Hello,

We rent hygiene equipment to hospitals, schools and sports halls. We need an autonomous fogging robot in two parts: a self-driving carrier, and a disinfection cabinet that it fetches, carries and sets down. While the cabinet stands parked, staff must be able to wheel it by hand, and the carrier must be free to move other loads of up to 100 kg. We'd take 100 a year.

Ward doors and lifts limit the whole machine to 600 mm wide, 950 mm long and 1.7 m high. We load vans by hand, so it may weigh 120 kg dry at most. It travels at 1 m/s, takes 5 degree ramps and 10 mm door sills, and often runs on damp floors. It must never drive down a stairwell.

The cabinet holds 16 litres of hydrogen peroxide solution (7.5%) and fogs at least 3 litres an hour, from 1.3 m or more above the floor. One charge lasts two hours with everything running. Our chargers are 24 V and our drain hoses take G1/2 quick couplings. The machine stands in its own fog and is wiped down after every job.

Hirers aren't gentle. People will lean on the screen, the fog head and whatever the carrier has for a face, so each must take a 200 N push without damage. Anyone standing beside the machine must be able to stop it by hand. Staff work it from a touch screen, standing. Our depot must be able to change the battery with hand tools, without taking the drive apart.

A small special-machine builder will make it. He has two fitters, and can't justify any tooling that only thousands of units would repay.

Regards,
Fleet manager

# The design

**What the wards ask of it**

1. **Load cases.** The mass budget is 95 kg dry. Adding up the pieces gives nearer 107 kg, so I calculate with that: 123 kg with 16 litres aboard. The worst case is the bare carrier (68 kg) under 100 kg of goods, 168 kg. On a 5 degree ramp that pulls 168 × 9.81 × 0.087 = 143 N.

**Getting in and out from under the cabinet**

2. **The cabinet is lifted, not towed.** Towed, its 50 mm casters would meet every sill. A 10 mm sill asks a push of 1.33 times the wheel's load from a 50 mm wheel, and 0.93 times from a 75 mm one. So the carrier has 75 mm casters and holds the cabinet's wheels 20 mm off the floor.

3. **The carrier leaves sideways.** To leave lengthwise, the cabinet's legs would have to stand outside the 496 mm carrier. With 41 mm of caster swing on both sides of each leg and 5 mm of air, that makes 670 mm, over the 600 allowed. Narrowing the carrier to fit would cost about a fifth of its caster track, on which stability depends. So the legs stand before and behind it, 740 mm apart. Each ends in a 10 mm steel arm that sets its caster 63 mm further out sideways, to steady the parked cabinet. The front hoops stand to one side of the carrier's neck, which leaves the other side open.

4. **Two driven wheels that steer from -3 to 100 degrees.** Fixed wheels can't go sideways; mecanum wheels could, but they need four motors too, and all four wheels pressed evenly on the floor.
 - Drive: each 170 mm hub motor gives 8 / 0.085 = 94 N, so the pair gives 188 N against 143 N.
 - Steering: the wheel stands 65 mm beside its kingpin and rolls round it. Both hubs' rated thrust on one wheel would ask 188 × 0.065 = 12 Nm. The 7 Nm gear motor gives 16 Nm through 20 and 46 teeth.
 - Bearings: 253 N on the tyre makes 16.4 Nm, or 630 N on each of two 6005 bearings, 26 mm apart at their middles. A sideways skid (friction 0.6, 152 N at the floor) adds 152 × 142 / 26 = 830 N on the lower one. They bear some 5,800 N at rest, enough also for the rockers asked for below: 168 × 9.81 × 0.65 / 2 = 536 N on the tyre makes 536 × (65 + 0.6 × 142) / 26 = 3,100 N on the lower one.

5. **Tyres that stay on the floor.** Rigid wheels would hang free over a sill. Each drive sits on a milled 6061 arm, sprung, with 12 mm of rise and 14 of droop. The arm trails from a pivot 260 mm ahead and only 40 mm high, so a newton of braking takes 40 / 260 = 0.15 N off the tyre. A pivot at axle height would take 0.33 N.

**Picking up 100 kg in a low body**

6. **Four ramps and one push rod.** A scissor lying at 10 degrees would need 5.7 times the load. Ramps of 23 degrees need 0.42 times: 446 N before friction for 100 kg and a 7 kg deck, from a 1,000 N rod. An 82 mm stroke lifts 35 mm: 15 to reach the cabinet, 20 to carry it. The rod's screw locks itself. The ramps are hardened 42CrMo4, because rollers run on them.

7. **Locating and holding.** Tapered ears on the cabinet's pan centre it between four steel catches as the carrier drives in. Two 20 mm pins then enter one round and one slotted bush. As the deck rises, the ears come under the catches, which hold the cabinet down with 1 mm of play. The pins alone wouldn't stop it from tipping off.

**Fog from a tank whose level falls**

8. **A basin above the liquid.** Ultrasonic discs need a steady, shallow cover, but 16 litres stand some 215 mm deep and sink to nothing. A pump feeds a basin in the tank's top, and a 65 mm standpipe keeps 35 mm over the 30 mm mist maker. A blower carries the fog up a 50 mm riser to four outlets at 1.45 m. Tank, basin, pipes, hoses, pump, valve and seals are HDPE, PP, PVDF, silicone and FKM, and the mist maker is 316 steel; these stand dilute peroxide.

**People who lean on it**

9. **Metal behind the plastic.** 200 N on the eye pod makes 68 Nm at the neck's foot, about 50 MPa in its folded S235 post. A 4.76 mm doubler under the roof carries the fog head, and a square tube carries the screen.

**Seeing the stairs in time**

10. **Sensors in the eye pod look down at 45 degrees.** They see the floor 0.74 m ahead of the leading casters. On a damp level floor (friction 0.3) the tyres brake with 145 N, so 168 kg stops in 168 / (2 × 145) = 0.58 m, plus 0.1 m of delay. Backward and sideways, sensors under the corners suffice, at 0.2 and 0.15 m/s, or 0.1 on ramps. Lidars in an all-round slot watch for people.

**Power and leads**

11. **25.6 V, 40 Ah.** 1,024 Wh / 420 W = 2.4 h. Ten spring contacts on the deck carry the cabinet's power and signals. Each hub motor's lead runs up its hollow kingpin into 0.6 m of free loop, so it twists 86 degrees a metre each way. Plugs on the boxed units are coded by body and rib, so none enters a socket meant for another use.

**Making, at 100 a year**

- Frame plates, brackets, floor and hood panels: laser cut steel or 5052, folded where needed. Flanges stop short of corners, and thin sheet gets clinch nuts.
- Trolley: bent 25.4 mm tube, notched and TIG welded, with laser cut caster arms.
- Large skins: thermoformed ABS, PC, PETG and PP on simple tools, with leaning walls and rounded edges, then routed.
- Arms, links, deck, eye pod and screen case: milled. Kingpins, pins, bushes and posts: turned, and ground where bearings, bushes or guides run.
- Tank: rotomoulded HDPE; its flange, boss and filler are welded on.
- Gear cases, lamps and sensor mount: printed. Corner pads: TPE from a simple mould.
- Bought: hub and steering motors, push rod, rails, casters, push bar, battery, sensors, computers, pump, blower, mist maker.

**Assembly by two fitters**

1. Casters and floor sensors go on the lower plate.
2. Each drive is built on the bench, put in from below and screwed from above.
3. Electrics tray, battery and posts follow, then the upper plate with rails, thrust plate and ramps; then plugs and push rod.
4. Skirt, bands, top frame with lift and catches, cover, neck, deck and service covers.
5. Trolley: casters, skirt, floor, pan, bulkhead, tank. The hood goes over them, then the fog head.
6. The lift is lowered, the trolley rolls in from the side, and the lift takes it up.

For service, the battery slides out sideways behind a cover with two screws, once a clamp and one post are out. Basin and lid leave by the rear door.

**Check against the brief**

- Size: met. 2 × (255 + 41) = 592 mm wide and 822 long over swung casters, 1,513 high over the probe guard.
- 120 kg dry: met by estimate as drawn (95 to 107 kg). With the changes below it may come close to 120; to be weighed.
- 100 kg on the deck: met by calculation for a centred load on a pan like the cabinet's. Flat goods need such a pan, still to be drawn, because pins and catches stand up to 10 mm above the raised deck. Off-centre loads are to be tested.
- 1 m/s: met on level floors (675 degrees a second on a 170 mm tyre). On ramps it runs 0.6 m/s, to stop in time before stairs.
- 5 degree ramp: met dry. Damp, it climbs with the full cabinet, but may not stop in time before stairs, as reckoned below. Missed damp with 100 kg of goods, where the slope pulls 143 N downhill, against some 145 N of braking grip. Rockers between drives and casters must replace the fixed wheel springs: with 65% of the weight on the tyres, damp grip is 0.3 × 0.65 = 0.195 of it, where the ramp asks 0.087; pitching under the brakes is to be worked out.
- 10 mm sills: to be tested forward with the full cabinet, where I estimate 12 mm on a dry floor. Missed from a standstill backward (about 6 mm), with 100 kg of goods (about 5) and on damp floors (about 4), all on the fixed springs. The rockers load the tyres more, so it must take every 10 mm sill forward and at a run, which is to be tested: at 0.5 m/s 123 kg carries 15 J, where raising the tyres' 65% of it by 10 mm asks 8.
- Stairs: by calculation it stops in time on level floors with the full cabinet (123 / 290 + 0.1 = 0.52 m of 0.74), damp ones included; to be tested. With 100 kg of goods, 0.68 m leaves under a tenth on an assumed friction, so that isn't shown until the rockers let it brake with 0.195 of its weight: 1 / (2 × 9.81 × 0.195) + 0.1 = 0.36 m. Missed at 1 m/s down a damp 5 degree ramp, where the full machine needs 123 / (2 × (145 - 105)) = 1.5 m. So the computer slows it to 0.6 m/s before every ramp on its map, where it stops in 0.36 × 1.5 + 0.06 = 0.6 m. With friction 0.28 instead of 0.3 that would be 0.36 × 2 + 0.06 = 0.78 m, too long, so damp ramps need the rockers as well. Backward at 0.2 m/s it would need 0.04 × 1.5 + 0.02 = 0.08 m there, and the corner sensors warn only 0.06 m ahead, or 0.04 sideways. So on ramps it backs, turns and runs sideways at 0.1 m/s, and stops in 0.01 × 1.5 + 0.01 = 0.025 m. Until it has the rockers, it takes no job over damp ramps, nor, in case one is damp after all, over dry ones with more than 55 kg of goods, the full cabinet's weight.
- 16 litres, fog from 1.3 m: met (1.45 m). 3 litres an hour: the mist maker is rated at 4; to be tested with peroxide.
- Two hours: met by calculation with a new battery, 2.4. They take 840 Wh, so the battery must be replaced once it holds less than 82%.
- 24 V charging: met with chargers set for lithium iron phosphate, which ends at 8 × 3.65 = 29.2 V; the buyer has still to say whether theirs are. G1/2 drain: met. The drain is reached from below, with the carrier away.
- Fog and wiping: to be tested. The carrier's power board lies bare behind a splash guard, and its eye boards bare in the pod. All must first be coated, or the power board boxed like the fog board.
- 200 N pushes: missed sideways, because the free-standing machine tips at about 135 N on the fog head and 150 N on the screen, and the bare carrier at about 175 N on the eye pod. From the front, some 200 N on the screen or 180 N on the head starts to tip the machine too. With the machine held, its metal takes 200 N by calculation: about 50 MPa in the neck's post, with the eye pod pushed at its middle, 50 in the screen's doubler (30 Nm) and 60 in the roof's (36 Nm), whose 5052 yields at some 90 even where welded. A push on the pod's end, which twists the open post, is to be tested, and so are the plastic pod, screen case and head, which pass the load on. The carrier must stop for anyone within reach and let down four feet, 0.29 m out each way and softly enough for a shoe beneath. If the machine weighs less than 110 kg, ballast must make up the rest: 110 × 9.81 × 0.29 / 1.42 = 220 N on the head, where 95 kg would give 190.
- Stop by hand: met with the cabinet aboard, by four buttons. From the hatch side, the roof's button is 440 mm in. While the cabinet is set down its own two are muted, and those on the eye pod and the carrier's rear remain; whether everyone beside it can reach these is to be tested. The cabinet's two must stop the carrier even then, by a safety radio link with its own battery. Losing the link stops the carrier too, so it must sign off once the carrier has driven clear, and the two buttons must be lit only while they work.
- Touch screen: met, 10.1 inch, 1.27 m up.
- Parked cabinet wheeled by hand: met on level floors, on four casters, two braked. It should be pushed lengthwise, since it tips easily sideways. Its front has a push bar 0.9 m up, on a 4.76 mm doubler; at the rear a bar would block the door. With casters straight under the legs, 192 mm from the middle, 39 × 9.81 × 0.176 / 0.9 = 75 N sideways on the bar would tip it. The arms set them at 255 mm, so it takes 39 × 9.81 × 0.239 / 0.9 = 102 N.
- Battery change: met: five screws free it, and the drives stay in.

Weak spots of the narrow footprint: a sideways push of about 135 N on the head tips the dry robot, and a tenth less does when its casters trail inward. The parked, dry cabinet tips at 39 × 9.81 × 0.255 / 1.26 = 77 N on the roof's edge, or about 73 with casters inward. Wherever carrier or staff leave it, it must hook onto a wall bracket that holds 200 N on the head; each parking place needs one, which the buyer hasn't agreed to yet. The bare carrier keeps only 160 N on its casters, little of it at the rear, so it brakes gently, and nods onto its springs in an emergency stop.

The model below doesn't have six changes yet: the rockers, the let-down feet, the cabinet's radio link and its wall hook, the protection of the carrier's bare boards, and the pan for flat goods. All six hold up its release, and all but the pan, which counts as goods, must fit in the 13 kg left under 120. Whether rockers and feet find room between drives, casters and the battery's way out is still to be drawn.

design.py (build123d, millimetres) builds the pieces and their assembly, and ends with product, the parts list, where each made piece names the folder of its shop programs. Its other words: bodies: what moves as one, the first standing still; joins: how the copies of a body hold; joints: a tree, each at 0 in the pose drawn; stops: copies that meet at the end of a range; couples: gears, screws, belts and cables; followers: pushed along until they touch; rolls: how it runs on the floor; springs: their two ends; cables: drawn only; order: each copy with the way it comes from, and how far; show: about six seconds of the product at work; along: threaded on before the wire is fixed; carries: the load of its use; yearly: how many are made in a year; spec: the ratings, loads, sizes and flows of such a product; drives: what moves each axis; tools: tool points with their payload. Part 1 of 6:

FILE: design.py
import math

from build123d import *


def grid(x, y, at=(0, 0)):
    """The places x and y to each side of a middle."""
    return [(at[0] + u, at[1] + v) for v in sorted({-y, y}) for u in sorted({-x, x})]


def both(places):
    """The places, and the same turned half round the carrier's middle."""
    return [*places, *[(-x, -y) for x, y in places]]


def mirrored(places):
    """The places, and the same on the carrier's other side."""
    return [*places, *[(-x, y) for x, y in places]]


def rows(names, columns, first, pitch):
    """Named places, row by row."""
    return {name: (columns[k % len(columns)], first + pitch * (k // len(columns))) for k, name in enumerate(names.split(", "))}


def tan(angle):
    return math.tan(math.radians(angle))


CLEAR = {3: 3.4, 4: 4.5, 5: 5.5, 6: 6.6, 8: 9}  # ISO 273 medium
CLINCH_HOLE, STANDOFF_HOLE, BUTTON_HOLE, STOP_HOLE = 5.4, 4.2, 16.2, 22.3  # the last is IEC 60947-5-1
THICK, PLATE, PANEL, GAUGE, SHELL, TRIM_T, EAR = 6.35, 4.76, 1.9, 2.28, 3, 1, 2
BOND, SHUT_LINE = 0.1, 0.3  # a glue line, and the gap at a formed shell's trimmed edge
OFF_TOOL = 0.2  # a formed shell's outer face lies off the tool, and may stand this much proud

# Carrier's skin. A profile is a list of (inset from the plan, height, corner radius), from the rim on.
BASE = BASE_W, BASE_L, BASE_R = 496, 650, 80
CORNER = (BASE_W / 2 - BASE_R, BASE_L / 2 - BASE_R)
SKIRT_TOP, BAND_TOP, SLOT_TOP, COVER_TOP = 203, 258, 314, 356
SKIRT = [(0, 38), (3.5, 116, 8), (6.5, 128, 8), (10, SKIRT_TOP, 6)]
BAND = [(4, SKIRT_TOP + 2 * SHUT_LINE), (6, 243, 10), (18, BAND_TOP, 6)]
DIFFUSER = [(20.5, BAND_TOP + BOND), (21.5, 264, 5), (66, 280, 8), (68, SLOT_TOP, 5)]
COVER = [(2, 310), (4, 338, 18), (24, COVER_TOP, 18)]
PLINTH_PLAN, PLINTH_Y, PLINTH = (220, 90, 34), -276.5, [(0, 316), (1.5, COVER_TOP, 6)]
DIFFUSER_WALL, SKIRT_LIP, DIFFUSER_MOUTH, DIFFUSER_MOUTH_AT = 2, 32, (342, 486, 9), (0, -5)
BAND_WAIST, BAND_BAY, BAND_BAYS = (306, 400, 10), (400, 140, 32), grid(0, 207)  # its screws are reached through the light band's mouth
PAD_Z, PAD_SIZE, LAMP_Z, LAMP_SIZE, LAMP_D = 76, (112, 72), 221, (132, 24), 10
LOW_WINDOW_Z, LOW_WINDOW, LOW_EYES = 171, (84, 28), grid(18, 0)
SIDE_Z, SIDE_PLATE = 162, (414, 68)
PORT_AT, PORT_PANEL, SWITCH_AT, SWITCH_PANEL = (-138, 5), (122, 42), (150, 8), (50, 38)
PORTS = grid(28, 0, PORT_AT)
STOP_AT, RECOVERY_AT, CHARGE_SCREWS = (-100, 0), (100, 0), grid(45, 0)  # on the carrier's rear
SEAM_X, SEAM_Y, TAB, TAB_Z = -158, 235, (36, 32, 4), 85  # the far side and the rear come off as covers
WELL, WELL_Y, WELL_T = (432, 466), -7, 2
SKY_WINDOWS, SKY_WINDOW = grid(140, 0, (0, -262)), (20, 38)
LIDARS, LIDAR_D, LIDAR_Z, LIDAR_H, LIDAR_SCREW = both([(184, -272)]), 54, 236, 70, 16
LIDAR_HOLE, LIDAR_RISER_D, LIDAR_LOOM = LIDAR_D + 2, 50, 12
TAIL_LIDAR, SHORT_BARS = (0, 272), grid(90, 0)  # it hangs from the top frame, and looks astern between the trolley's legs

# Carrier's frame
LOWER_Z = 92
LOWER_TOP, UPPER_TOP, FRAME_TOP = LOWER_Z + PLATE, SKIRT_TOP - SHELL, COVER_TOP - SHELL
UPPER_Z, FRAME_Z = UPPER_TOP - PLATE, FRAME_TOP - THICK
TAIL_LIDAR_ROOM = FRAME_Z - LIDAR_H - 1
PLATE_INSET = 15
POSTS, POST_D = [(-208, -118), *grid(208, 196)[1:], *grid(0, 100)], 19.05  # the first stands back to let the battery out
BATTERY_POST = grid(208, 196)[:1]  # bears the caster's load; it has only its lower screw, and comes out before the battery
PILLARS, PILLAR_D = grid(155, 228), 15.875
SKIRT_SCREWS, BAND_SCREWS, COVER_SCREWS = grid(130, 0, (0, -301)) + [(224, y) for y in (-205, 0, 205)], grid(163, 112), grid(110, 195)
CASTERS, CASTER_HOLES, CASTER_D, CASTER_TRAIL, CASTER_PLATE, CASTER_RACE = grid(184, 245), 24, 75, 20, 2.5, (44, LOWER_Z - 10)
CASTER_SCREWS = [p for c in CASTERS for p in grid(CASTER_HOLES, CASTER_HOLES, c)]
FLOOR_SENSORS, INFRARED_HOLE = grid(206, 285), 10

# Drive module on the +x side; the other is its mirror image. Both arms trail from a low pivot far ahead, so a newton of braking takes only 0.15 N off the tyre
WHEEL_D, WHEEL_W, TRACK, AXLE_D = 170, 44, 380, 16
AXLE_Z = WHEEL_D / 2
KING_X, KING_D, KING_Z, KING_BORE, GEAR_SEAT, GEAR_FLAT = 125, 50, 65, 10, 20, 9
KING_HOLLOW, KING_HOLLOW_TOP, AXLE_STUB = 20, AXLE_Z + 12, 23  # the motor's lead turns up here at three diameters
KING_MOUTH, KING_GROMMET_D, HUB_LEAD = 1, 14, 7
GEAR_KEY, PINION_KEY, KEY_L = (6, 4, 2.5), (3, 3, 1.8), 16  # DIN 6885: width, height, depth in the shaft
ARM_X0, ARM_X1, ARM_Z, ARM_H = 50, 157, 110, 38
ARM_TOP, ARM_NOSE = ARM_Z + ARM_H, ARM_X1 - KING_X
PIVOT_Y, PIVOT_Z, PIVOT_D, PIVOT_WALL, BUSH_D, BUSH_L, BUSH_GAP = -260, 40, 12, 14, 14, 14, 1.1
LINK_XS, LINK_T, LINK_Y, LINK_L, LINK_KNEE, LINK_THROAT = (35, 112), 15.875, -99, 46, 52, 82
LINK_FRONT, LINK_REAR, ARM_LUG_X, ARM_MIDDLE = LINK_Y - LINK_L / 2, LINK_Y + LINK_L / 2, 24, sum(LINK_XS) / 2
LINKS, LINK_THREADS, LINK_THREAD, LINK_SINK_D, LINK_SINK = [(x, 0) for x in LINK_XS], grid(0, 13, (0, LINK_Y)), 19, 14, 9
LINK_SCREWS, DOWELS, DOWEL_D, DOWEL_L, DOWEL_DEPTH = [(x, y) for x in LINK_XS for _, y in LINK_THREADS], [(x, LINK_Y) for x in LINK_XS], 6, 16, 10
BLOCK_W, BLOCK_L, BLOCK_EYE, BLOCK_SCREW, BLOCK_THREAD = 15.875, 38.1, LOWER_Z - PIVOT_Z, 11, 14
BLOCK_H, BLOCKS = BLOCK_EYE + PIVOT_WALL, [(x + way * ((LINK_T + BLOCK_W) / 2 + BUSH_GAP), PIVOT_Y) for x, way in zip(LINK_XS, (1, -1))]
BLOCK_SCREWS = mirrored([p for b in BLOCKS for p in grid(0, BLOCK_SCREW, b)])
PIN_L = 95
BEARING_BORE, BEARING_D, BEARING_W, BEARING_LAND, SHOULDER_D = 25, 47, 12, 42, 30  # 6005
BEARING_SEAT = BEARING_D - 0.02  # N7
MODULE, GEAR_TEETH, PINION_TEETH, GEAR_W, BACKLASH = 1.5, 46, 20, 10, 0.1
GEAR_Z, GEAR_HUB, PINION_HUB, HUB_H = ARM_TOP + 2, 36, 22, 10
KING_TOP, KEY_Z = GEAR_Z + GEAR_W + HUB_H, GEAR_Z + 9
MOTOR_Y = -MODULE * (GEAR_TEETH + PINION_TEETH) / 2
MOTOR_AT = (KING_X, MOTOR_Y)
MOTOR_Z, MOTOR_SCREWS, MOTOR_SHAFT, MOTOR_POCKET, MOTOR_PILOT, MOTOR_L = ARM_TOP - 8, grid(17.5, 0) + grid(0, 17.5), 10, 43, 25.1, 100
GEAR_CASE_H, GEAR_CASE_WALL, GEAR_CASE_SCREWS, GEAR_LEDGE_D, GEAR_LEDGE_T = 26, 2.4, grid(26, 0), 80, 5
SPRING_AT, SPRING_D, SPRING_WIRE, SPRING_FREE, SPRING_Z = (69, 0), 28, 3, 104, 128  # 250 N on each tyre leaves 160 N on the bare carrier's casters
SPRING_TOP, SPRING_SEAT, SPRING_COILS, BUFFER_D, BUFFER_H = UPPER_Z - 3, 31, 11, 15, 10
DROOP_AT, DROOP_SEAT, DROOP_DEPTH = (73, -102), 25, 5.5
SENSOR_RELIEF, SENSOR_RELIEF_AT = 34, (KING_X, MOTOR_Y - 9)  # the angle sensor rises into this hole of the upper plate as the buffer gives
WHEEL_RISE, SWING = 12, [-3.1, 2.6]  # 14 mm of droop; the foot of a 5 degree ramp asks 10.7

# Lift, drawn raised
STROKE, RAMP_ANGLE, RAMP_L, RAMP_W, RAMP_TOE, RAMP_TOUCH = 35, 23, 98, 12, 5, 92
ROD_STROKE = STROKE / tan(RAMP_ANGLE)
RAIL_X, RAIL_Y, RAIL_L, RAIL_HOLES = 95, 11, 350, [(0, 80 * k) for k in range(-2, 3)]  # MGN15
RAIL_SCREWS = [(x, RAIL_Y + v) for x in (-RAIL_X, RAIL_X) for _, v in RAIL_HOLES]
THRUST_Z = UPPER_TOP + 16
THRUST_TOP = THRUST_Z + PLATE
ROLLER_D, ROLLER_Y = 19, 95
ROLLER_Z = THRUST_TOP + RAMP_TOE + RAMP_TOUCH * tan(RAMP_ANGLE) + ROLLER_D / 2 * math.cos(math.radians(RAMP_ANGLE))
RAMPS = grid(RAIL_X, ROLLER_Y, (0, ROLLER_D / 2 * math.sin(math.radians(RAMP_ANGLE)) - RAMP_TOUCH))
RAMP_HOLES = (30, 90)
RAMP_SCREWS = [(x, y + v) for x, y in RAMPS for v in RAMP_HOLES]
RAMP_SINKS = [(x, -y) for x, y in RAMP_SCREWS]  # seen from below; the heads lie flush over the carriages
CARRIAGE_L, CARRIAGE_FROM_TOE, CARRIAGE_HOLES = 58.8, 66, grid(12.5, 12.5)  # MGN15H, set toward the ramp's heel, where the raised deck bears
CARRIAGES = [(x, y + CARRIAGE_FROM_TOE) for x, y in RAMPS]
CARRIAGE_SCREWS = [(x + u, y + v) for x, y in CARRIAGES for u, v in CARRIAGE_HOLES]
ROD_Z, ROD_EYE, CASE_EYE, CLEVIS_W, CLEVIS_L, CLEVIS_WALL, CLEVIS_SCREW = 238, -185, 142, 31.75, 40, 5.5, 12
FRONT_CLEVIS_H, REAR_CLEVIS_H, CLEVIS_EYE = 31.75, 50.8, 8.2
THRUST_BAR = (ROD_EYE - 28, ROD_EYE + 24)
GUIDE_BEARING_L, GUIDE_HOLE = 37, 7  # the rods float in their holes, and are tightened where the bearings hold them
LIFT_Z, HANGER_X, HANGER_W, HANGER_H = FRAME_Z - GUIDE_BEARING_L - PLATE - 0.5, 81, 12.7, 42  # the guide bearings stop the raised deck from tilting
HANGER_SCREWS = [p for h in grid(HANGER_X, ROLLER_Y) for p in grid(0, BLOCK_SCREW, h)]
GUIDES, GUIDE_D, GUIDE_SCREW = grid(130, 130), 16, 19 * math.sin(math.radians(45))  # LMK16 flange, PCD 38
GUIDE_SCREWS = [p for g in GUIDES for p in grid(GUIDE_SCREW, GUIDE_SCREW, g)]
DECK, DECK_TOP, DECK_T, DECK_EDGE, DECK_POCKET = (450, 460, 45), 410, 12.7, 5, 8
DECK_Z = DECK_TOP - DECK_T
SAFETY_EDGE_IN, SAFETY_EDGE_W, SAFETY_EDGE_T = 2, 10, 3
DOCK_Y, DOCK_POLES = 18, grid(5, 0) + grid(5, 11) + grid(5, 22)
DOCK_PINS, DOCK_PIN_D, DOCK_PIN_H, DOCK_BLOCK, DOCK_SCREWS = grid(0, 130, (0, DOCK_Y)), 20, 10, (24, 60), grid(0, 39)
DOCK_PIN_HOLE, DOCK_SINK_D, DOCK_SINK = 6.1, 12, 3.5
MUTE_DROP = 17  # the dock sensor sees the thrust plate from here down; the cabinet lands at 20, and the contacts part at 22
DOCK_SENSOR, DOCK_SENSOR_Z, DOCK_SENSOR_L = [(-45, round(THRUST_BAR[1] + MUTE_DROP / tan(RAMP_ANGLE)))], THRUST_Z - 2, 35
# Four fixed catches: the parked pan's ears pass through their throats sideways, centred and stopped by the posts, and the lift raises them under the noses
CATCH_X, CATCH_Y, CATCH_T, CATCH_POST, CATCH_FOOT, CATCH_NOSE, CATCH_PLAY = 150, 177, 12.7, 14, 22, (26, 6), 1
CATCH_THREADS = [(0, -7), (0, 5)]
CATCH_SCREWS = [p for _, v in CATCH_THREADS for p in grid(CATCH_X, CATCH_Y - v, (0, DOCK_Y))]
CATCH_SLOT, CATCH_SLOTS = (CATCH_T + 5, CATCH_POST + CATCH_NOSE[0] + 5, 4), grid(CATCH_X, CATCH_Y + (CATCH_POST - CATCH_NOSE[0]) / 2, (0, DOCK_Y))

# Carrier's electrics: middle, and width, length and height
BATTERY_AT, BATTERY, BATTERY_SOCKET = (0, -215), (360, 164, 90), (42, 66)
CLAMP_X, CLAMP_T, CUSHION, CUSHION_T, CUSHION_Z = BATTERY[0] / 2 + 2, 1.52, (70, 36, 4), 3, 32  # the foam is squeezed by a third
CLAMP_SCREWS = grid(0, 58, (-CLAMP_X - 9.5, 0))
BATTERY_SCREWS = [(x, BATTERY_AT[1] + y) for x, y in both(CLAMP_SCREWS)]
TRAY, TRAY_AT, TRAY_SCREWS, TRAY_TOP = (380, 158, 8), (0, 220), grid(182, 0, (0, 282)), LOWER_TOP + THICK  # it slides out at the rear
COMPUTER_AT, COMPUTER = (-115, 222), (110, 110, 36)
SERVO_AT, SERVO = [(76, 215), (114, 215)], (32, 120, 64)
CONTACTOR_AT, CONTACTOR = (162, 205), (44, 100, 64)
SAFETY_FACE, SAFETY_PLUG, SAFETY_PLUG_L = Plane((8, CONTACTOR[1] / 2, 34), (1, 0, 0), (0, 1, 0)), (26, 52, 3), 28  # one plug for all its inputs, pulled straight out at the rear
FUSE_AT, FUSE = (0, 270), (48, 90, 34)
SPLASH_GUARD, SPLASH_Y, SPLASH_SCREWS = (114, 28, 52), 142, grid(25, 0, (0, 154))
BOARD, BOARD_T, BOARD_HOLES, POWER_AT, BOARD_LIFT = (100, 80, 3), 1.6, grid(45, 35), (0, 200), 8
SOCKETS = {"supply": (-30, 33), "bus": (-8, 34), "first": (12, 33), "second": (27, 34), "side": (44, 16), "motor": (44, -8), **{f"out {k + 1}": (-30 + 16 * k, -34) for k in range(4)}}
POWER_SCREWS = [(POWER_AT[0] + u, POWER_AT[1] + v) for u, v in BOARD_HOLES]
EAR_OUT = 7
UNIT_SCREWS = [p for at, size in [(COMPUTER_AT, COMPUTER), (CONTACTOR_AT, CONTACTOR), *[(s, SERVO) for s in SERVO_AT]] for p in grid(0, size[1] / 2 + EAR_OUT, at)] + grid(FUSE[1] / 2 + EAR_OUT, 0, FUSE_AT)
SERVO_SOCKETS = rows("wheel, steering, angle, bus, supply", [0], -16, 17)
COMPUTER_SOCKETS = rows("lower camera, upper camera, speaker, sonar 1, sonar 2, bus, tail lidar, front lidar, supply, rear lidar", [-12, 15, 42], -25, 23)
FUSE_SOCKETS = rows("switch, lift, socket, dock, charger, recovery", [-10], -35, 14)
SAFETY_LEADS = rows("dock stop, dock sensor, reset, edge, front lidar, front floor, pod stop, rear lidar, rear floor, look-ahead, tail lidar, rear stop", [-8, 0, 8], 5, 6)
# No plug enters a wrong socket: of the three bodies each is too long or too thick for the others', and each use has its rib in a place of its own
PLUG_BODIES = {(15, 11): ["supply", "switch", "socket", "charger", "dock"], (18, 9): ["wheel", "steering", "lift", "recovery"], (20, 7): ["angle", "bus", "camera", "sonar", "lidar", "speaker"]}
PLUG_H, PLUG_DEPTH, PLUG_RIB, RIB_PITCH = 12, 6, (2, 3), 3
CODING = {use: (body, (RIB_PITCH * (k - (len(uses) - 1) / 2), body[1] / 2)) for body, uses in PLUG_BODIES.items() for k, use in enumerate(uses)}
LOOM_HOLES, LOOM_HOLE, TIE_H = mirrored([(40, -60)]), 20, 32
LOOP_HOLES, LOOP_HOLE, LOOP_TURN, LOOP_TIE = grid(KING_X, 0), 36, (140, -170), (190, 150)  # each hub motor's lead lies in a free loop over the upper plate

# Neck and eye pod
NECK_TOP, NECK_FRONT, NECK_BACK, NECK_SEAM, NECK_LEAN, NECK_EDGE, NECK_DRAFT = 653, -316, -258, -286, 2.5, 17, 4
NECK = [(116, 336), (75, 380, 70), (64, 673)]  # half width, height
OVAL_Z, OVAL, SLIT_Z, SLIT, SONARS, SONAR_D, SPEAKER_Z = 612, (90, 52), 565, (82, 13), grid(18, 0, (0, 520)), 13, 470
GRILLE = [(0, SPEAKER_Z)] + [(r * math.cos(k * math.tau / n), SPEAKER_Z + r * math.sin(k * math.tau / n)) for r, n in ((7, 6), (14, 12)) for k in range(n)]
NECK_SCREWS, CAMERA_SCREW, CAMERA_DEPTH, MOUNT_T = [(0, 502), (0, 640)], 40, 12, 2.5
MAST_W, MAST_DEPTH, MAST_FOOT, MAST_Y, MAST_LOOM, MAST_LOOM_D = 70, 34, (116, 47, 4), -285.2, (0, -284), 24
MAST_FEET, POD_SCREWS = grid(48, 15, (0, MAST_Y)), grid(22, 0, (0, -294))
VISOR_POSTS, VISOR_POST_D = grid(40, 0, (0, 20)), 16
POD, POD_DEPTH, POD_BACK, POD_WALL, POD_EDGE, POD_RIM, VISOR_T = (286, 90), 70, -268, 6, 12, 3, 3
POD_LOOM = (0, MAST_LOOM[1] - 3)
POD_HOLES = [(CLEAR[4], POD_SCREWS), (12, [POD_LOOM])]
POD_Z = NECK_TOP + POD[1] / 2
POD_STOP_DEPTH, POD_STOP_SEAT, POD_STOP_SINK, POD_STOP_WALL, POD_STOP_PAD = 29, 22, 1.5, 4, (40, 40, 8)  # the stop button stands free on the pod's far end
LOOK_AHEAD, LOOK_DEPTH, LOOK_DOWN, LOOK_D, LOOK_L = grid(82, 0), 44, 45, 12, 20  # two drop sensors in its floor see the ground 0.74 m ahead of the casters
EYES, EYE_D, EYE_DEPTH, EYE_SCREWS, EYE_BOARD_D = grid(98, 0), 72, 14, grid(31, 0), 72
IRIS, PUPIL_D = (54, 30), 14
EYE_LEDS, EYE_LOOM, EYE_SOCKET = 58, 10, (0, -18)
TOUCH_STRIP, TOUCH_Y, MIC_AT = (196, 14), -320, (-18, 34)

# Trolley, drawn carried
TUBE_D, TUBE_WALL, LEG_X, LEG_Y, LEG_Z, INNER_X = 25.4, 2, 192, 370, 118, -100
HOOP_Z, HOOP_R, LOW_RAIL_Z, LOW_RAIL_R, RUNG_ANGLE, CROSS_Y, RAIL_END = 458, 115, 242, 60, 38, (-195, 240), -212
HOVER, TROLLEY_WHEEL_D, TROLLEY_TRAIL, TROLLEY_RACE = 20, 50, 16, (32, 72)
CASTER_ARM_X, CASTER_ARM_W, CASTER_ARM_T = 255, 30, 10  # the casters stand outside the legs, which steadies the parked cabinet
LEGS, LEG_TURNS = grid(LEG_X, LEG_Y), (180, 275, 90, 0)
PAN_W, PAN_L, PAN_FLANGE, FRAME_BOLTS = 356, 270, 32, [p for y in (-104, 0, 140) for p in grid(LEG_X, 0, (0, y))]  # its walls pass 16 mm inside the catches' noses
PAN_EAR_X, PAN_PLAY, PAN_LEAD_IN, PAN_LUG, PAN_STOP_GAP = 171, 3, (46, 16), 18, 2  # the ears' tapers gather 19 mm each way, and their lugs end the travel
BUSH_PILOT, BUSH_SLOT = 32, 3
SLEEVE_D, SLEEVE_WALL, SLEEVE_HOLE = 9.5, 1.2, 9.6

# Cabinet
CABINET = CABINET_W, CABINET_L, CABINET_R = 500, 580, 30
CABINET_Y, HOOD_Z, ROOF_TOP, SEAM, RETURN = 50, 528, 1280, 252, 24
CABINET_FRONT, CABINET_REAR, ROOF_Z = CABINET_Y - CABINET_L / 2, CABINET_Y + CABINET_L / 2, ROOF_TOP - PANEL
APRON_Z, APRON_WALL, APRON_NOTCH_Y, APRON_NOTCH_Z, APRON_MOUTH = 425, 2.4, -188, 445, (448, 528, 8)
APRON = [(0, HOOD_Z - SHUT_LINE), (1.8, APRON_Z, 20)]
APRON_SLOTS, APRON_SLOT = [(-LEG_X, CABINET_FRONT), (INNER_X, CABINET_FRONT), *grid(LEG_X, 0, (0, CABINET_REAR))], (28, 80)
STRIP_L, STRIP_CORNER = 2 * SEAM + 14, 16
APRON_SEAM, APRON_SEAM_AT, APRON_SEAM_DEPTH = (2.5, 110), (0, -33), 0.8  # the strip's front edge runs on as a groove
FLOOR_Z = HOOP_Z + TUBE_D / 2
FLOOR_TOP, FLOOR_RIM = FLOOR_Z + GAUGE, [(2.4, 546), (3.7, FLOOR_Z)]
FLOOR_LOOM, FLOOR_GLAND_D, PAD_LEADS = (0, -70), 25, [(3, -7.5), (3, -3.5), (4, 1), (5, 6.5)]  # each lead's diameter and place
APRON_SCREW_Z, APRON_SCREWS, STRIP_SCREW_Z, STRIP_SCREWS, STRIP_TOP = 512, grid(172, 0), 536, [(-230, 0), (0, 0), (230, 0)], 613
SEAM_SCREWS = [(x, z) for z in (600, 980, 1220) for x in (-235, 235)]
VENT_Y, VENT_Z, VENT_COLUMNS, VENT_ROWS, VENT_PITCH, VENT_FADE = -106, 796, 6, 19, 28, (5, 8, 10.5, 13)
FILTER, FILTER_T = (VENT_COLUMNS * VENT_PITCH + 10, 330, 5), 6
HATCH_Y, HATCH_Z, HATCH, PUCK_AT = 107, 905, (174, 278), (66, 1243)
DOOR_Z, DOOR, DOOR_HINGES, REAR_STOP_Z = 960, (420, 320), grid(120, 0), 1225
ROOF_STOP = (-190, -170)  # a stop button beside the screen
DRY_AT, DRY_OPENING, DRY_LAP, DRY_VENT = (-80, 860), (192, 440, 6), 18, (0, -45)
DRY_SCREWS = grid(*[(size + DRY_LAP) / 2 for size in DRY_OPENING[:2]]) + grid((DRY_OPENING[0] + DRY_LAP) / 2, 0)
HINGE_L, HINGE_GAP, DOOR_GAP, LOCK_IN = 150, 2.3, 1, 18
DOOR_STOP = (24, 230, 3)
BAR_D, BAR_OUT, BAR_Z, BAR_SCREWS, BAR_DOUBLER = 28, 60, 900 + HOVER, grid(200, 0), (430, 50, 10)  # 0.9 m up when parked

# Screen
SCREEN_AT, SCREEN_LEAN, BEZEL, BEZEL_T, BEZEL_EDGE = (0, -324, 1268), 20, (298, 206, 28), 20, 10
GLASS, GLASS_T, LIT, PANEL_PC = (250, 162), 2, (217, 136), (234, 146, 26)
BACK, BACK_T, BACK_WALL, BACK_EDGE, BACK_SCREWS = (288, 192, 26), 20, 4, 12, grid(126, 62)
VESA_V, VESA_PLATE, STUB, STUB_WALL = -36, 96, 50.8, 3
VESA = grid(37.5, 37.5, (0, VESA_V))  # VESA 75

# Fog head
FOG_Y, HEAD, HEAD_Z, HEAD_TOP, HEAD_FLOOR_T = 140, (292, 364, 34), 1392, 1459, 15
CAP = [(0, HEAD_Z), (1.2, 1416, 8), (26, HEAD_TOP, 10)]
STEM_X, STEM_Y = [(33, ROOF_TOP), (36, 1358, 80), (116, HEAD_Z)], [(41, ROOF_TOP), (44, 1360, 80), (148, HEAD_Z)]
STEM_WALL, STEM_EDGE, STEM_TRIM, STEM_RODS, STEM_LOOM, STEM_LOOM_D = 2, 10, (222, 284), grid(21, 29), (0, -32.5), 9
STEM_SPIGOT, HEAD_PLATE, HEAD_SCREWS, HEAD_THREAD = 12, (130, 170, 10), grid(55, 75), 10.5
NOZZLE_X, NOZZLE_Z, NOZZLE_YS, NOZZLE_RISE, NOZZLE_D, NOZZLE_BORE, NOZZLE_L = 122, 1452, (-20, 75), 50, 36, 24, 32
PROBE_AT, GUARD_D, GUARD_H, PROBE_TUBE_D, PROBE_THREAD = (0, -38), 40, 54, 20, 32

# Tank and fog unit, about the riser's axis
TANK, TANK_H, TANK_WALL, TANK_EDGE = (400, 200, 25), 400, 4, 12  # 16 litres stand 215 deep, under the basin
TANK_MAT_T, STRAP_T, STRAP_W, SEAL_T, SEAL_FIT = 4, 1.21, 30, 2, 1.6
SUMP_AT, SUMP_D, SUMP_DRILL, SUMP_HOLE, SUMP_FLANGE = (0, 66), 20.955, 28, 42, 4  # G1/2
TANK_Z = FLOOR_TOP + TANK_MAT_T
TANK_TOP, TANK_STRAPS = TANK_Z + TANK_H, (584, 819)
BULKHEAD_Y, BULKHEAD_W, BULKHEAD_TOP = FOG_Y - TANK[1] / 2, 476, 1070
BULKHEAD_FEET = [(x, BULKHEAD_Y - 18) for x in (-150, 0, 150)]
TANK_SCREWS = [p for z in TANK_STRAPS for p in grid(TANK[0] / 2 + 18, 0, (0, z))]
BASIN_X, BASIN, BASIN_DEPTH, LID, LID_T, FLANGE_T = -35, (246, 116, 22), 120, (300, 170, 12), 12, 15
GASKET_T, SQUEEZE, LID_SLEEVE, LID_HOLE = 4, 1.5, 20, 8.8  # the sleeves set the squeeze
MOUTH, LID_SCREWS = (BASIN[0] + 10, BASIN[1] + 10, BASIN[2] + 5), grid(130, 72) + grid(0, 74)
BASIN_RIM = TANK_TOP + FLANGE_T + GASKET_T - SQUEEZE + SHELL
BASIN_FLOOR, LID_Z = BASIN_RIM - BASIN_DEPTH, BASIN_RIM + GASKET_T - SQUEEZE
FEED_AT, DRAIN_AT, WEIR_AT, FEED_D, WEIR_D, WEIR_H, WEIR_TAIL, PIPE_WALL = (-82, -31), (-82, 0), (-82, 30), 12, 20, 65, 30, 2
MISTER_X, MISTER, MISTER_SCREWS = 24, (160, 72, 30), grid(60, 0)
PUMP_Z, PUMP_H = TANK_Z + TANK_WALL + 0.5, 80
FEED_L, HOSE_TOP, HOSE_WALL = 80 + WEIR_TAIL, BASIN_FLOOR - 10, 2
DUCT_D, DUCT_WALL, AIR_X, SPIGOT_L, BLOWER_Z, ELBOW_R, BAFFLE = 50, 3, -115, 54, 1000, 45, (104, 40, 4)
RISER_GAP = 140  # with the sleeve pushed up, lid and basin lift clear of the tank and leave by the rear door
RISER_L = round(HEAD_Z + HEAD_FLOOR_T - LID_Z - SPIGOT_L - RISER_GAP)
FILLER_AT, FILLER_D, FILLER_BORE, FILLER_H = (153, -42), 60, 50, 62
FLANGE, FLANGE_X = (428, *LID[1:]), 29  # it reaches the hatch's sill; what is spilt there runs into the tank
SPILL, SPILL_AT, SPILL_DEPTH, SPILL_DRAIN, SPILL_DRAIN_D = (122, 84, 10), (177, -38), 9, (178, -3), 8
FILLER_Z = TANK_TOP + FLANGE_T - SPILL_DEPTH
LID_GLAND, TANK_GLANDS, LEVEL_AT, LEVEL_D, LEVEL_H = (90, 25), grid(15, 0, (153, 66)), (153, 28), 20, 24
FOG_BOARD_AT, CONVERTER_AT, CONVERTER, BLOWER_SCREWS = (60, 780), (150, 990), (74, 110, 32), grid(62, 0)
CONVERTER_SCREWS, BULKHEAD_LOOM = grid(0, CONVERTER[1] / 2 + EAR_OUT, CONVERTER_AT), (60, 990)
FOG_BOX, FOG_BOX_H, FOG_BOX_WALL, FOG_BOX_EARS, FOG_BOX_POSTS, FOG_BOX_ENTRY = (130, 110, 6), 48, 3, grid(71, 40), grid(58, 48), 36

CUT, KEEP = Mode.SUBTRACT, Mode.INTERSECT
X, Y, Z = Vector(1, 0, 0), Vector(0, 1, 0), Vector(0, 0, 1)
MIDDLE, UNDERSIDE = [(0, 0)], Plane((0, 0, 0), X, -Z)


def wall_plane(plan, profile, z, side, wall=0.0, y=0.0):
    """The plane of a shell's flat side at height z, looking out; with wall, that of its inner face."""
    (i0, z0, *_), (i1, z1, *_) = next((a, b) for a, b in zip(profile, profile[1:]) if min(a[1], b[1]) <= z <= max(a[1], b[1]))
    lean = (i1 - i0) / (z1 - z0)
    out = (side + Z * lean).normalized()
    return Plane(side * (plan[abs(side.Y) > 0.5] / 2 - i0 - lean * (z - z0)) + Vector(0, y, z) - out * wall, Z.cross(side), out)


def neck_plane(z, depth=0.0):
    """The neck's leaning face at height z, or depth behind it."""
    out = Vector(0, -1, -tan(NECK_LEAN)).normalized()
    return Plane((0, NECK_FRONT - (z - COVER_TOP) * tan(NECK_LEAN) - depth / out.Y, z), X, out)


SKIRT_FRONT, SKIRT_SIDE, SKIRT_REAR = (wall_plane(BASE, SKIRT, z, side) for z, side in ((LOW_WINDOW_Z, -Y), (SIDE_Z, X), (SIDE_Z, Y)))
CORNERS = [Pos(x, y) * Rot(0, 0, turn) for (x, y), turn in zip(grid(*CORNER), (135, 225, 45, -45))]
DIAGONAL = Plane((0, 0, 0), -X, Y)  # looks out of a corner
LUG_Z, LUG_L = UPPER_Z - BLOCK_W / 2, 25
LUG_WALLS, LUG_AT, LUG_HOLES = [wall_plane(BASE, SKIRT, LUG_Z, side) for side in (-X, Y)], ([(75, 0), (-160, 0)], grid(145, 0)), grid(12, 0, (0, 15))
LUGS = [Pos(wall.from_local_coords((*p, -SHELL))) * Pos(0, 0, SHELL * wall.z_dir.Z) * Rot(0, 0, turn) for wall, at, turn in zip(LUG_WALLS, LUG_AT, (-90, 180)) for p in at]
LUG_SCREWS, LUG_LEAN = [tuple((lug * Pos(*p)).position)[:2] for lug in LUGS for p in LUG_HOLES], math.degrees(math.asin(LUG_WALLS[0].z_dir.Z))
POD_PLANE = Plane((0, POD_BACK, POD_Z), X, -Y)
POD_END = Plane((POD_STOP_SINK - POD[0] / 2, 0, POD_STOP_DEPTH), Z, -X)  # this and the next lie in the pod's own frame
POD_SLANT = Plane((0, -POD[1] / 2, LOOK_DEPTH), X, (0, -tan(LOOK_DOWN), 1))
SCREEN_PLANE = Plane(SCREEN_AT, X, (0, -1, tan(SCREEN_LEAN)))
BAR_PLANE = Plane((0, CABINET_FRONT, BAR_Z), X, -Y)
HATCH_PLANE = Plane((CABINET_W / 2, HATCH_Y, HATCH_Z), Y, X)
DOOR_PLANE = Plane((-DOOR[1] / 2, CABINET_REAR, DOOR_Z), Z, Y)
FOG, TUB = Plane((0, FOG_Y, 0)), Plane((BASIN_X, FOG_Y, 0))
DRY_PLANE = Plane((-CABINET_W / 2, *DRY_AT), -Y, -X)
DRY_SIDE = Plane.XZ.offset(PANEL - BULKHEAD_Y)
BOX_PLANE = Plane(DRY_SIDE.location * Pos(*FOG_BOARD_AT, 10 - PANEL) * Rot(0, 0, 180))
FLOOR_ENDS = [wall_plane(CABINET, FLOOR_RIM, APRON_SCREW_Z, side, y=CABINET_Y) for side in (-Y, Y)]
APRON_ENDS = [wall_plane(CABINET, APRON, APRON_SCREW_Z, side, y=CABINET_Y) for side in (-Y, Y)]
APRON_SIDES = [wall_plane(CABINET, APRON, APRON_SCREW_Z, side, y=CABINET_Y - STRIP_L / 2) for side in (-X, X)]
FLOOR_SIDES = [wall_plane(CABINET, FLOOR_RIM, STRIP_SCREW_Z, side, y=CABINET_Y) for side in (-X, X)]
NOZZLES = [Plane((s * NOZZLE_X, y, NOZZLE_Z), Y, (s, 0, tan(NOZZLE_RISE))) for s in (-1, 1) for y in NOZZLE_YS]


# Features. Each works on the part that is being built.

def outline(points):
    """A face through corners (u, v) or (u, v, radius)."""
    with BuildSketch() as sketch:
        with BuildLine():
            Polyline(*[p[:2] for p in points], close=True)
        make_face()
        for p in points:
            if len(p) > 2:
                fillet(sketch.vertices().sort_by_distance((*p[:2], 0))[0], p[2])
    return sketch.face()


def beside(points, t):
    """The line t to the left of a line of corners, with radii about the same centres."""
    ways = [(Vector(b[:2]) - Vector(a[:2])).normalized() for a, b in zip(points, points[1:])]
    line = []
    for p, a, b in zip(points, [ways[0], *ways], [*ways, ways[-1]]):
        q = Vector(p[:2]) + Z.cross(a + b) * (t / (1 + a.dot(b)))
        line.append((q.X, q.Y, *[r - t * math.copysign(1, a.cross(b).Z) for r in p[2:]]))
    return line


def run_on(a, b, v):
    """Where the line through a and b reaches height v."""
    return a[0] + (b[0] - a[0]) * (v - a[1]) / (b[1] - a[1]), v


def prism(points, z0, z1, plane=Plane.XY, mode=Mode.ADD):
    extrude(plane.offset(z0) * outline(points), z1 - z0, dir=plane.z_dir, mode=mode)


def fold(points, t, z0, z1, plane=Plane.XY):
    """Bent sheet: the metal lies to the left of the line."""
    prism([*points, *beside(points, t)[::-1]], z0, z1, plane)


def slab(size, z0, z1, at=MIDDLE, plane=Plane.XY, mode=Mode.ADD):
    """Rectangles (width, length) or (width, length, corner radius), from z0 to z1 over the plane."""
    w, l, r = (*size, 0)[:3]
    with BuildSketch(plane.offset(z0)) as sketch:
        with Locations(*at):
            if 2 * r >= min(w, l):
                SlotOverall(max(w, l), min(w, l), rotation=90 * (l > w))
            elif r:
                RectangleRounded(w, l, r)
            else:
                Rectangle(w, l)
    extrude(sketch.sketch, z1 - z0, dir=plane.z_dir, mode=mode)


def boss(d, z0, z1, at=MIDDLE, plane=Plane.XY, mode=Mode.ADD):
    with BuildSketch(plane.offset(z0)) as sketch:
        with Locations(*at):
            Circle(d / 2)
    extrude(sketch.sketch, z1 - z0, dir=plane.z_dir, mode=mode)


def holes(d, z0, z1, at=MIDDLE, plane=Plane.XY):
    boss(d, z0, z1, at, plane, CUT)


def hexagon(across, z0, z1, mode=Mode.ADD):
    with BuildSketch(Plane.XY.offset(z0)) as sketch:
        RegularPolygon(across / 2, 6, major_radius=False)
    extrude(sketch.sketch, z1 - z0, dir=Z, mode=mode)


def turned(points, at=MIDDLE, plane=Plane.XY, mode=Mode.ADD):
    """A profile of (radius, height) revolved about the plane's normal."""
    for u, v in at:
        place = plane.location * Pos(u, v)
        revolve(place * (Plane.XZ * outline(points)), Axis(place.position, plane.z_dir), mode=mode)


PITCH = {3: 0.5, 4: 0.7, 5: 0.8, 6: 1, 8: 1.25, 10: 1.5}
TAP_DRILL = {3: 2.5, 4: 3.3, 5: 4.2, 6: 5, 8: 6.8, 10: 8.5}


def tapped(d, depth, z, way, at=MIDDLE, plane=Plane.XY):
    """Blind threads from height z, up (way 1) or down (-1); the drill goes two pitches further."""
    r, deep = TAP_DRILL[d] / 2, depth + 2 * PITCH[d]
    turned([(u, z + way * v) for u, v in [(0, 0), (d / 2, 0), (d / 2, depth), (r, depth), (r, deep), (0, deep + r * tan(31))]], at, plane, CUT)


def countersunk(d, z, t, at, plane=Plane.XY):
    """Seats for ISO 10642 heads in a plate whose top is at z."""
    turned([(0, z), (1.12 * d, z), (CLEAR[d] / 2, z - 1.12 * d + CLEAR[d] / 2), (CLEAR[d] / 2, z - t), (0, z - t)], at, plane, CUT)


def inset(plan, by):
    return (plan[0] - 2 * by, plan[1] - 2 * by, *[max(r - by, 1) for r in plan[2:]])


def oval(size):
    return (*size, min(size) / 2)


def tub(plan, profile, wall=0.0, past=0.0, closed=False):
    """The solid that a profile bounds on its way round a rounded rectangle. With wall, the room inside, running past the rim."""
    w, l, r = plan
    line = [(r - p[0], *p[1:]) for p in profile] + [(0, profile[-1][1])]
    way = 1 if profile[-1][1] > profile[0][1] else -1
    line = beside([(0, profile[0][1])] * closed + line, way * wall)
    if not closed:
        rim = run_on(line[0], line[1], profile[0][1] - way * past)
        line = [(0, rim[1]), rim, *line[1:]]
    section, a, b = Plane.XZ * outline(line), w / 2 - r, l / 2 - r
    with BuildPart() as body:
        slab((2 * a, 2 * b), *sorted((line[0][1], line[-1][1])))
        for k, (x, y) in enumerate([(a, b), (-a, b), (-a, -b), (a, -b)]):
            face = Pos(x, y) * Rot(0, 0, 90 * k) * section
            revolve(face, Axis((x, y, 0), Z), 90)
            extrude(face, 2 * (b, a)[k % 2], dir=(-Y, X, Y, -X)[k])
    return body.part


def shell(plan, profile, wall):
    add(tub(plan, profile))
    add(tub(plan, profile, wall, 1), mode=CUT)


def teeth(count, z0, z1):
    """Involute spur teeth of 20 degrees, the first on +x."""
    pitch_r = MODULE * count / 2
    base_r, root_r, tip_r = pitch_r * math.cos(math.radians(20)), pitch_r - 1.25 * MODULE, pitch_r + MODULE
    involute = lambda r: math.tan(math.acos(min(base_r / r, 1))) - math.acos(min(base_r / r, 1))
    half = lambda r: (math.pi * MODULE / 2 - BACKLASH) / (2 * pitch_r) + involute(pitch_r) - involute(r)
    spot = lambda r, k, side: (r * math.cos(k * math.tau / count + side * half(r)), r * math.sin(k * math.tau / count + side * half(r)))
    start = max(base_r, root_r)
    with BuildSketch(Plane.XY.offset(z0)) as sketch:
        with BuildLine():
            for k in range(count):
                for side in (-1, 1):
                    Spline(*[spot(start + (tip_r - start) * (i / 4) ** 1.5, k, side) for i in range(5)])
                    if start > root_r:
                        Line(spot(root_r, k, side), spot(start, k, side))
                ThreePointArc(spot(tip_r, k, -1), spot(tip_r, k, 0), spot(tip_r, k, 1))
                ThreePointArc(spot(root_r, k, 1), spot(root_r, k + 0.5, 0), spot(root_r, k + 1, -1))
        make_face()
    extrude(sketch.sketch, z1 - z0, dir=Z)


def hat(width, height, foot, t, r):
    """The line of a strap over something width by height, with a foot to each side and bends of radius r inside."""
    x = width / 2
    return [(-x - foot, 0), (-x, 0, r + t), (-x, height, r), (x, height, r), (x, 0, r + t), (x + foot, 0)]


# Carrier's frame

def make_lower_plate():
    with BuildPart() as plate:
        slab(inset(BASE, PLATE_INSET), 0, PLATE)
        spine, (inner, outer), slot, tongue = ARM_LUG_X - 2, LINK_XS, LINK_FRONT - 8, DROOP_AT[1] + 14
        bay = [(240, -98), (outer + 14, -98, 6), (outer + 14, slot, 6), (outer - 14, slot, 6), (outer - 14, tongue, 6), (inner + 11, tongue, 6), (inner + 11, slot, 6), (spine, slot, 6), (spine, 136, 20), (240, 136)]
        for s in (1, -1):  # room for each drive to swing and steer, and to be drawn out below
            prism([(s * x, y, *r) for x, y, *r in bay], 0, PLATE, mode=CUT)
        holes(CLEAR[8], 0, PLATE, POSTS + BATTERY_POST)
        holes(INFRARED_HOLE, 0, PLATE, FLOOR_SENSORS)
        countersunk(6, PLATE, PLATE, CASTER_SCREWS + BLOCK_SCREWS)
        for d, at in LOWER_TAPS.items():
            holes(d, 0, PLATE, at)
    return plate.part


LOWER_TAPS = {4: BATTERY_SCREWS + TRAY_SCREWS + mirrored([DROOP_AT])}
TRAY_TAPS = {4: UNIT_SCREWS, 3: POWER_SCREWS + SPLASH_SCREWS}
UPPER_TAPS = {4: SKIRT_SCREWS + BAND_SCREWS + LUG_SCREWS, 3: RAIL_SCREWS}
FRAME_TAPS = {5: MAST_FEET, 4: COVER_SCREWS + GUIDE_SCREWS}
LIDAR_SCREWS, TAIL_LIDAR_SCREWS = [p for at in LIDARS for p in grid(LIDAR_SCREW, 0, at)], grid(LIDAR_SCREW, 0, TAIL_LIDAR)


def make_upper_plate():
    with BuildPart() as plate:
        w, l, _ = size = inset(BASE, PLATE_INSET)
        slab(size, 0, PLATE)
        slab((282, 94, 10), 0, PLATE, [(0, 236)], mode=CUT)  # reach to the plugs
        slab((130, 130, 15), 0, PLATE, [(0, -200)], mode=CUT)
        slab((260, 90, 15), 0, PLATE, [(0, -225)], mode=CUT)
        slab((60, 96, 8), 0, PLATE, [(w / 2, PORT_AT[0])], mode=CUT)  # the skirt's fittings pass these notches
        slab((60, 44, 8), 0, PLATE, [(w / 2, SWITCH_AT[0])], mode=CUT)
        slab((80, 30, 8), 0, PLATE, [(0, -l / 2)], mode=CUT)
        holes(CLEAR[8], 0, PLATE, POSTS)
        holes(CLEAR[6], 0, PLATE, mirrored([SPRING_AT]))
        holes(CLEAR[5], 0, PLATE, PILLARS + grid(0, CLEVIS_SCREW, (0, CASE_EYE)))
        holes(CLEAR[4], 0, PLATE, LIDAR_SCREWS)
        holes(LIDAR_LOOM, 0, PLATE, LIDARS)
        holes(LOOM_HOLE, 0, PLATE, LOOM_HOLES)
        holes(LOOP_HOLE, 0, PLATE, LOOP_HOLES)
        holes(12.5, 0, PLATE, DOCK_SENSOR)
        holes(SENSOR_RELIEF, 0, PLATE, mirrored([SENSOR_RELIEF_AT]))
        for d, at in UPPER_TAPS.items():
            holes(d, 0, PLATE, at)
    return plate.part


def make_top_frame():
    with BuildPart() as plate:
        slab((350, 542, 30), 0, THICK, [(0, -23)])
        slab((130, 34, 8), 0, THICK, [(0, -292)])
        slab((LIDAR_HOLE, 64, 8), 0, THICK, [(0, TAIL_LIDAR[1] - 12)])
        slab((200, 380, 20), 0, THICK, [(0, -10)], mode=CUT)
        holes(GUIDE_D + 2, 0, THICK, GUIDES)
        holes(MAST_LOOM_D, 0, THICK, [MAST_LOOM])
        holes(INFRARED_HOLE, 0, THICK, SKY_WINDOWS)
        holes(CLEAR[6], 0, THICK, CATCH_SCREWS)
        countersunk(5, THICK, THICK, PILLARS)
        countersunk(4, THICK, THICK, TAIL_LIDAR_SCREWS)
        for d, at in FRAME_TAPS.items():
            holes(d, 0, THICK, at)
    return plate.part


def column(d, length, thread):
    with BuildPart() as post:
        boss(d, 0, length)
        tapped(thread, 2.5 * thread, 0, 1)
        tapped(thread, 2.5 * thread, length, -1)
    return post.part


def make_frame_post():
    return column(POST_D, UPPER_Z - LOWER_TOP, 8)


def make_cover_pillar():
    return column(PILLAR_D, FRAME_Z - UPPER_TOP, 5)


def make_tray():
    with BuildPart() as tray:
        slab(TRAY, 0, THICK, [TRAY_AT])
        holes(CLEAR[4], 0, THICK, TRAY_SCREWS)
        for d, at in TRAY_TAPS.items():
            holes(d, 0, THICK, at)
    return tray.part

def make_splash_guard():  # shuts the power board's bay toward the wheels
    (w, wing, h), r = SPLASH_GUARD, 2 * PANEL
    with BuildPart() as guard:
        fold([(-w / 2, SPLASH_Y + wing), (-w / 2, SPLASH_Y, r), (w / 2, SPLASH_Y, r), (w / 2, SPLASH_Y + wing)], PANEL, 6, h)
        fold([(SPLASH_Y, h), (SPLASH_Y, 0, r), (SPLASH_Y + 18, 0)], PANEL, 6 - w / 2, w / 2 - 6, Plane.YZ)
        holes(CLEAR[3], 0, PANEL, SPLASH_SCREWS)
    return guard.part


LUG_FACE = Plane((0, 0, 0), X, (0, -1, tan(LUG_LEAN)))
LUG_THREAD = [(0, -SHELL * tan(LUG_LEAN))]


def make_cover_lug():
    with BuildPart() as lug:
        slab((BLOCK_L, BLOCK_W), -LUG_L, 2, plane=Plane.XZ)
        split(bisect_by=LUG_FACE, keep=Keep.BOTTOM)
        holes(CLEAR[4], -BLOCK_W, BLOCK_W, LUG_HOLES)
        tapped(4, 10, 0, -1, LUG_THREAD, LUG_FACE)
    return lug.part


def make_battery_cushion():
    return pane(CUSHION, CUSHION_T)


def make_battery_clamp():
    x, y, top, r = -CLAMP_X, BATTERY[1] / 2 + 0.6, BATTERY[2] + 0.6, CLAMP_T
    with BuildPart() as clamp:
        fold([(x - 15.5, 0), (x, 0, 2 * r), (x, top, r), (x + 20, top)], CLAMP_T, -64, 64, Plane.XZ)
        fold([(x + 20, -y), (x, -y, r), (x, y, r), (x + 20, y)], CLAMP_T, CUSHION_Z - CUSHION[1] / 2, CUSHION_Z + CUSHION[1] / 2)
        slab((30, 18, 3), x - 5, x + 5, [BATTERY_SOCKET], Plane.YZ, CUT)
        holes(CLEAR[4], 0, CLAMP_T, CLAMP_SCREWS)
    return clamp.part


def make_lidar_riser():
    with BuildPart() as riser:
        boss(LIDAR_RISER_D, 0, LIDAR_Z - UPPER_TOP)
        holes(LIDAR_LOOM, 0, LIDAR_Z - UPPER_TOP)
        holes(CLEAR[4], 0, LIDAR_Z - UPPER_TOP, grid(LIDAR_SCREW, 0))
    return riser.part


# Drive module

def make_swing_arm():
    king, motor = [(KING_X, 0)], [MOTOR_AT]
    flange = Plane((*MOTOR_AT, 0))
    with BuildPart() as arm:
        prism([(ARM_LUG_X, LINK_FRONT, 4), (ARM_X1, LINK_FRONT, 4), (ARM_X1, ARM_NOSE, ARM_NOSE), (ARM_X0, ARM_NOSE, 20), (ARM_X0, LINK_REAR, 10), (ARM_LUG_X, LINK_REAR, 4)], ARM_Z, ARM_TOP)
        boss(GEAR_LEDGE_D, ARM_TOP - GEAR_LEDGE_T, ARM_TOP, king)  # closes the gear case from below
        fillet([e for e in arm.edges(Select.NEW).filter_by(Axis.Z) if e.center().Z > ARM_TOP - GEAR_LEDGE_T], 10)
        slab((34, 48, 10), ARM_Z, ARM_TOP, [(78, -50)], mode=CUT)
        holes(BEARING_LAND, ARM_Z, ARM_TOP, king)
        for z, way in ((ARM_Z, 1), (ARM_TOP, -1)):
            r = BEARING_SEAT / 2
            turned([(0, z), (r + 0.5, z), (r, z + way * 0.5), (r, z + way * BEARING_W), (0, z + way * BEARING_W)], king, mode=CUT)
        holes(SPRING_SEAT, SPRING_Z, ARM_TOP, [SPRING_AT])
        holes(DROOP_SEAT, ARM_Z, ARM_Z + DROOP_DEPTH, [DROOP_AT])
        holes(MOTOR_POCKET, ARM_Z, MOTOR_Z, motor)
        holes(MOTOR_PILOT, MOTOR_Z, MOTOR_Z + 2.5, motor)
        holes(MOTOR_SHAFT + 2, MOTOR_Z, ARM_TOP, motor)
        holes(CLEAR[4], MOTOR_Z, ARM_TOP, MOTOR_SCREWS, flange)
        holes(8, ARM_TOP - 4, ARM_TOP, MOTOR_SCREWS, flange)
        tapped(3, 9, ARM_TOP, -1, GEAR_CASE_SCREWS, flange)
        holes(CLEAR[8], ARM_Z, ARM_TOP, LINK_SCREWS)
        holes(LINK_SINK_D, ARM_TOP - LINK_SINK, ARM_TOP, LINK_SCREWS)
        holes(DOWEL_D, ARM_Z, ARM_TOP, DOWELS)
    return arm.part


def make_right_swing_arm():
    with BuildPart() as arm:
        mirror(make_swing_arm(), Plane.YZ)
    return arm.part


def make_arm_link():  # two of them reach from each arm down and forward, under the battery
    toe, r, deep = PIVOT_Y - PIVOT_WALL, DOWEL_D / 2, ARM_Z - DOWEL_DEPTH
    with BuildPart() as link:
        prism([(LINK_FRONT, ARM_Z), (LINK_FRONT, LINK_THROAT, 12), (toe, PIVOT_Z + 12, 10), (toe, PIVOT_Z - 15, 10), (LINK_REAR, LINK_KNEE, 30), (LINK_REAR, ARM_Z)], -LINK_T / 2, LINK_T / 2, Plane.YZ)
        holes(BUSH_D, -LINK_T, LINK_T, [(PIVOT_Y, PIVOT_Z)], Plane.YZ)
        tapped(8, LINK_THREAD, ARM_Z, -1, LINK_THREADS)
        turned([(0, ARM_Z), (r, ARM_Z), (r, deep), (0, deep - r * tan(31))], [(0, LINK_Y)], mode=CUT)
    return link.part


def make_pivot_block():
    with BuildPart() as block:
        slab((BLOCK_W, BLOCK_L), 0, BLOCK_H)
        holes(PIVOT_D, -BLOCK_W, BLOCK_W, [(0, BLOCK_EYE)], Plane.YZ)
        holes(6, BLOCK_EYE, BLOCK_H)
        tapped(6, BLOCK_THREAD, 0, 1, grid(0, BLOCK_SCREW))
    return block.part


def shaft_line(d, length, lead=0.8):
    return [(d / 2 - lead, 0), (d / 2, lead), (d / 2, length - lead), (d / 2 - lead, length)]


PIN_LINE = shaft_line(PIVOT_D - 0.04, PIN_L)


def make_pivot_pin():
    with BuildPart() as pin:
        turned([(0, 0), *PIN_LINE, (0, PIN_L)])
    return pin.part


JOURNAL_R, SEAT_R = BEARING_BORE / 2 + 0.004, GEAR_SEAT / 2 - 0.015
KING_LINE = [(KING_D / 2 - 1, KING_Z), (KING_D / 2, KING_Z + 1), (KING_D / 2, ARM_Z - 6), (KING_D / 2 - 1, ARM_Z - 5), (SHOULDER_D / 2, ARM_Z - 5), (SHOULDER_D / 2, ARM_Z), (JOURNAL_R, ARM_Z),
             (JOURNAL_R, ARM_TOP - 1.3), (JOURNAL_R - 0.8, ARM_TOP - 0.5), (SEAT_R, ARM_TOP - 0.5), (SEAT_R, KING_TOP - 0.8), (SEAT_R - 0.8, KING_TOP)]
AXLE_SCREWS, AXLE_FLAT = grid(17, 0), 7
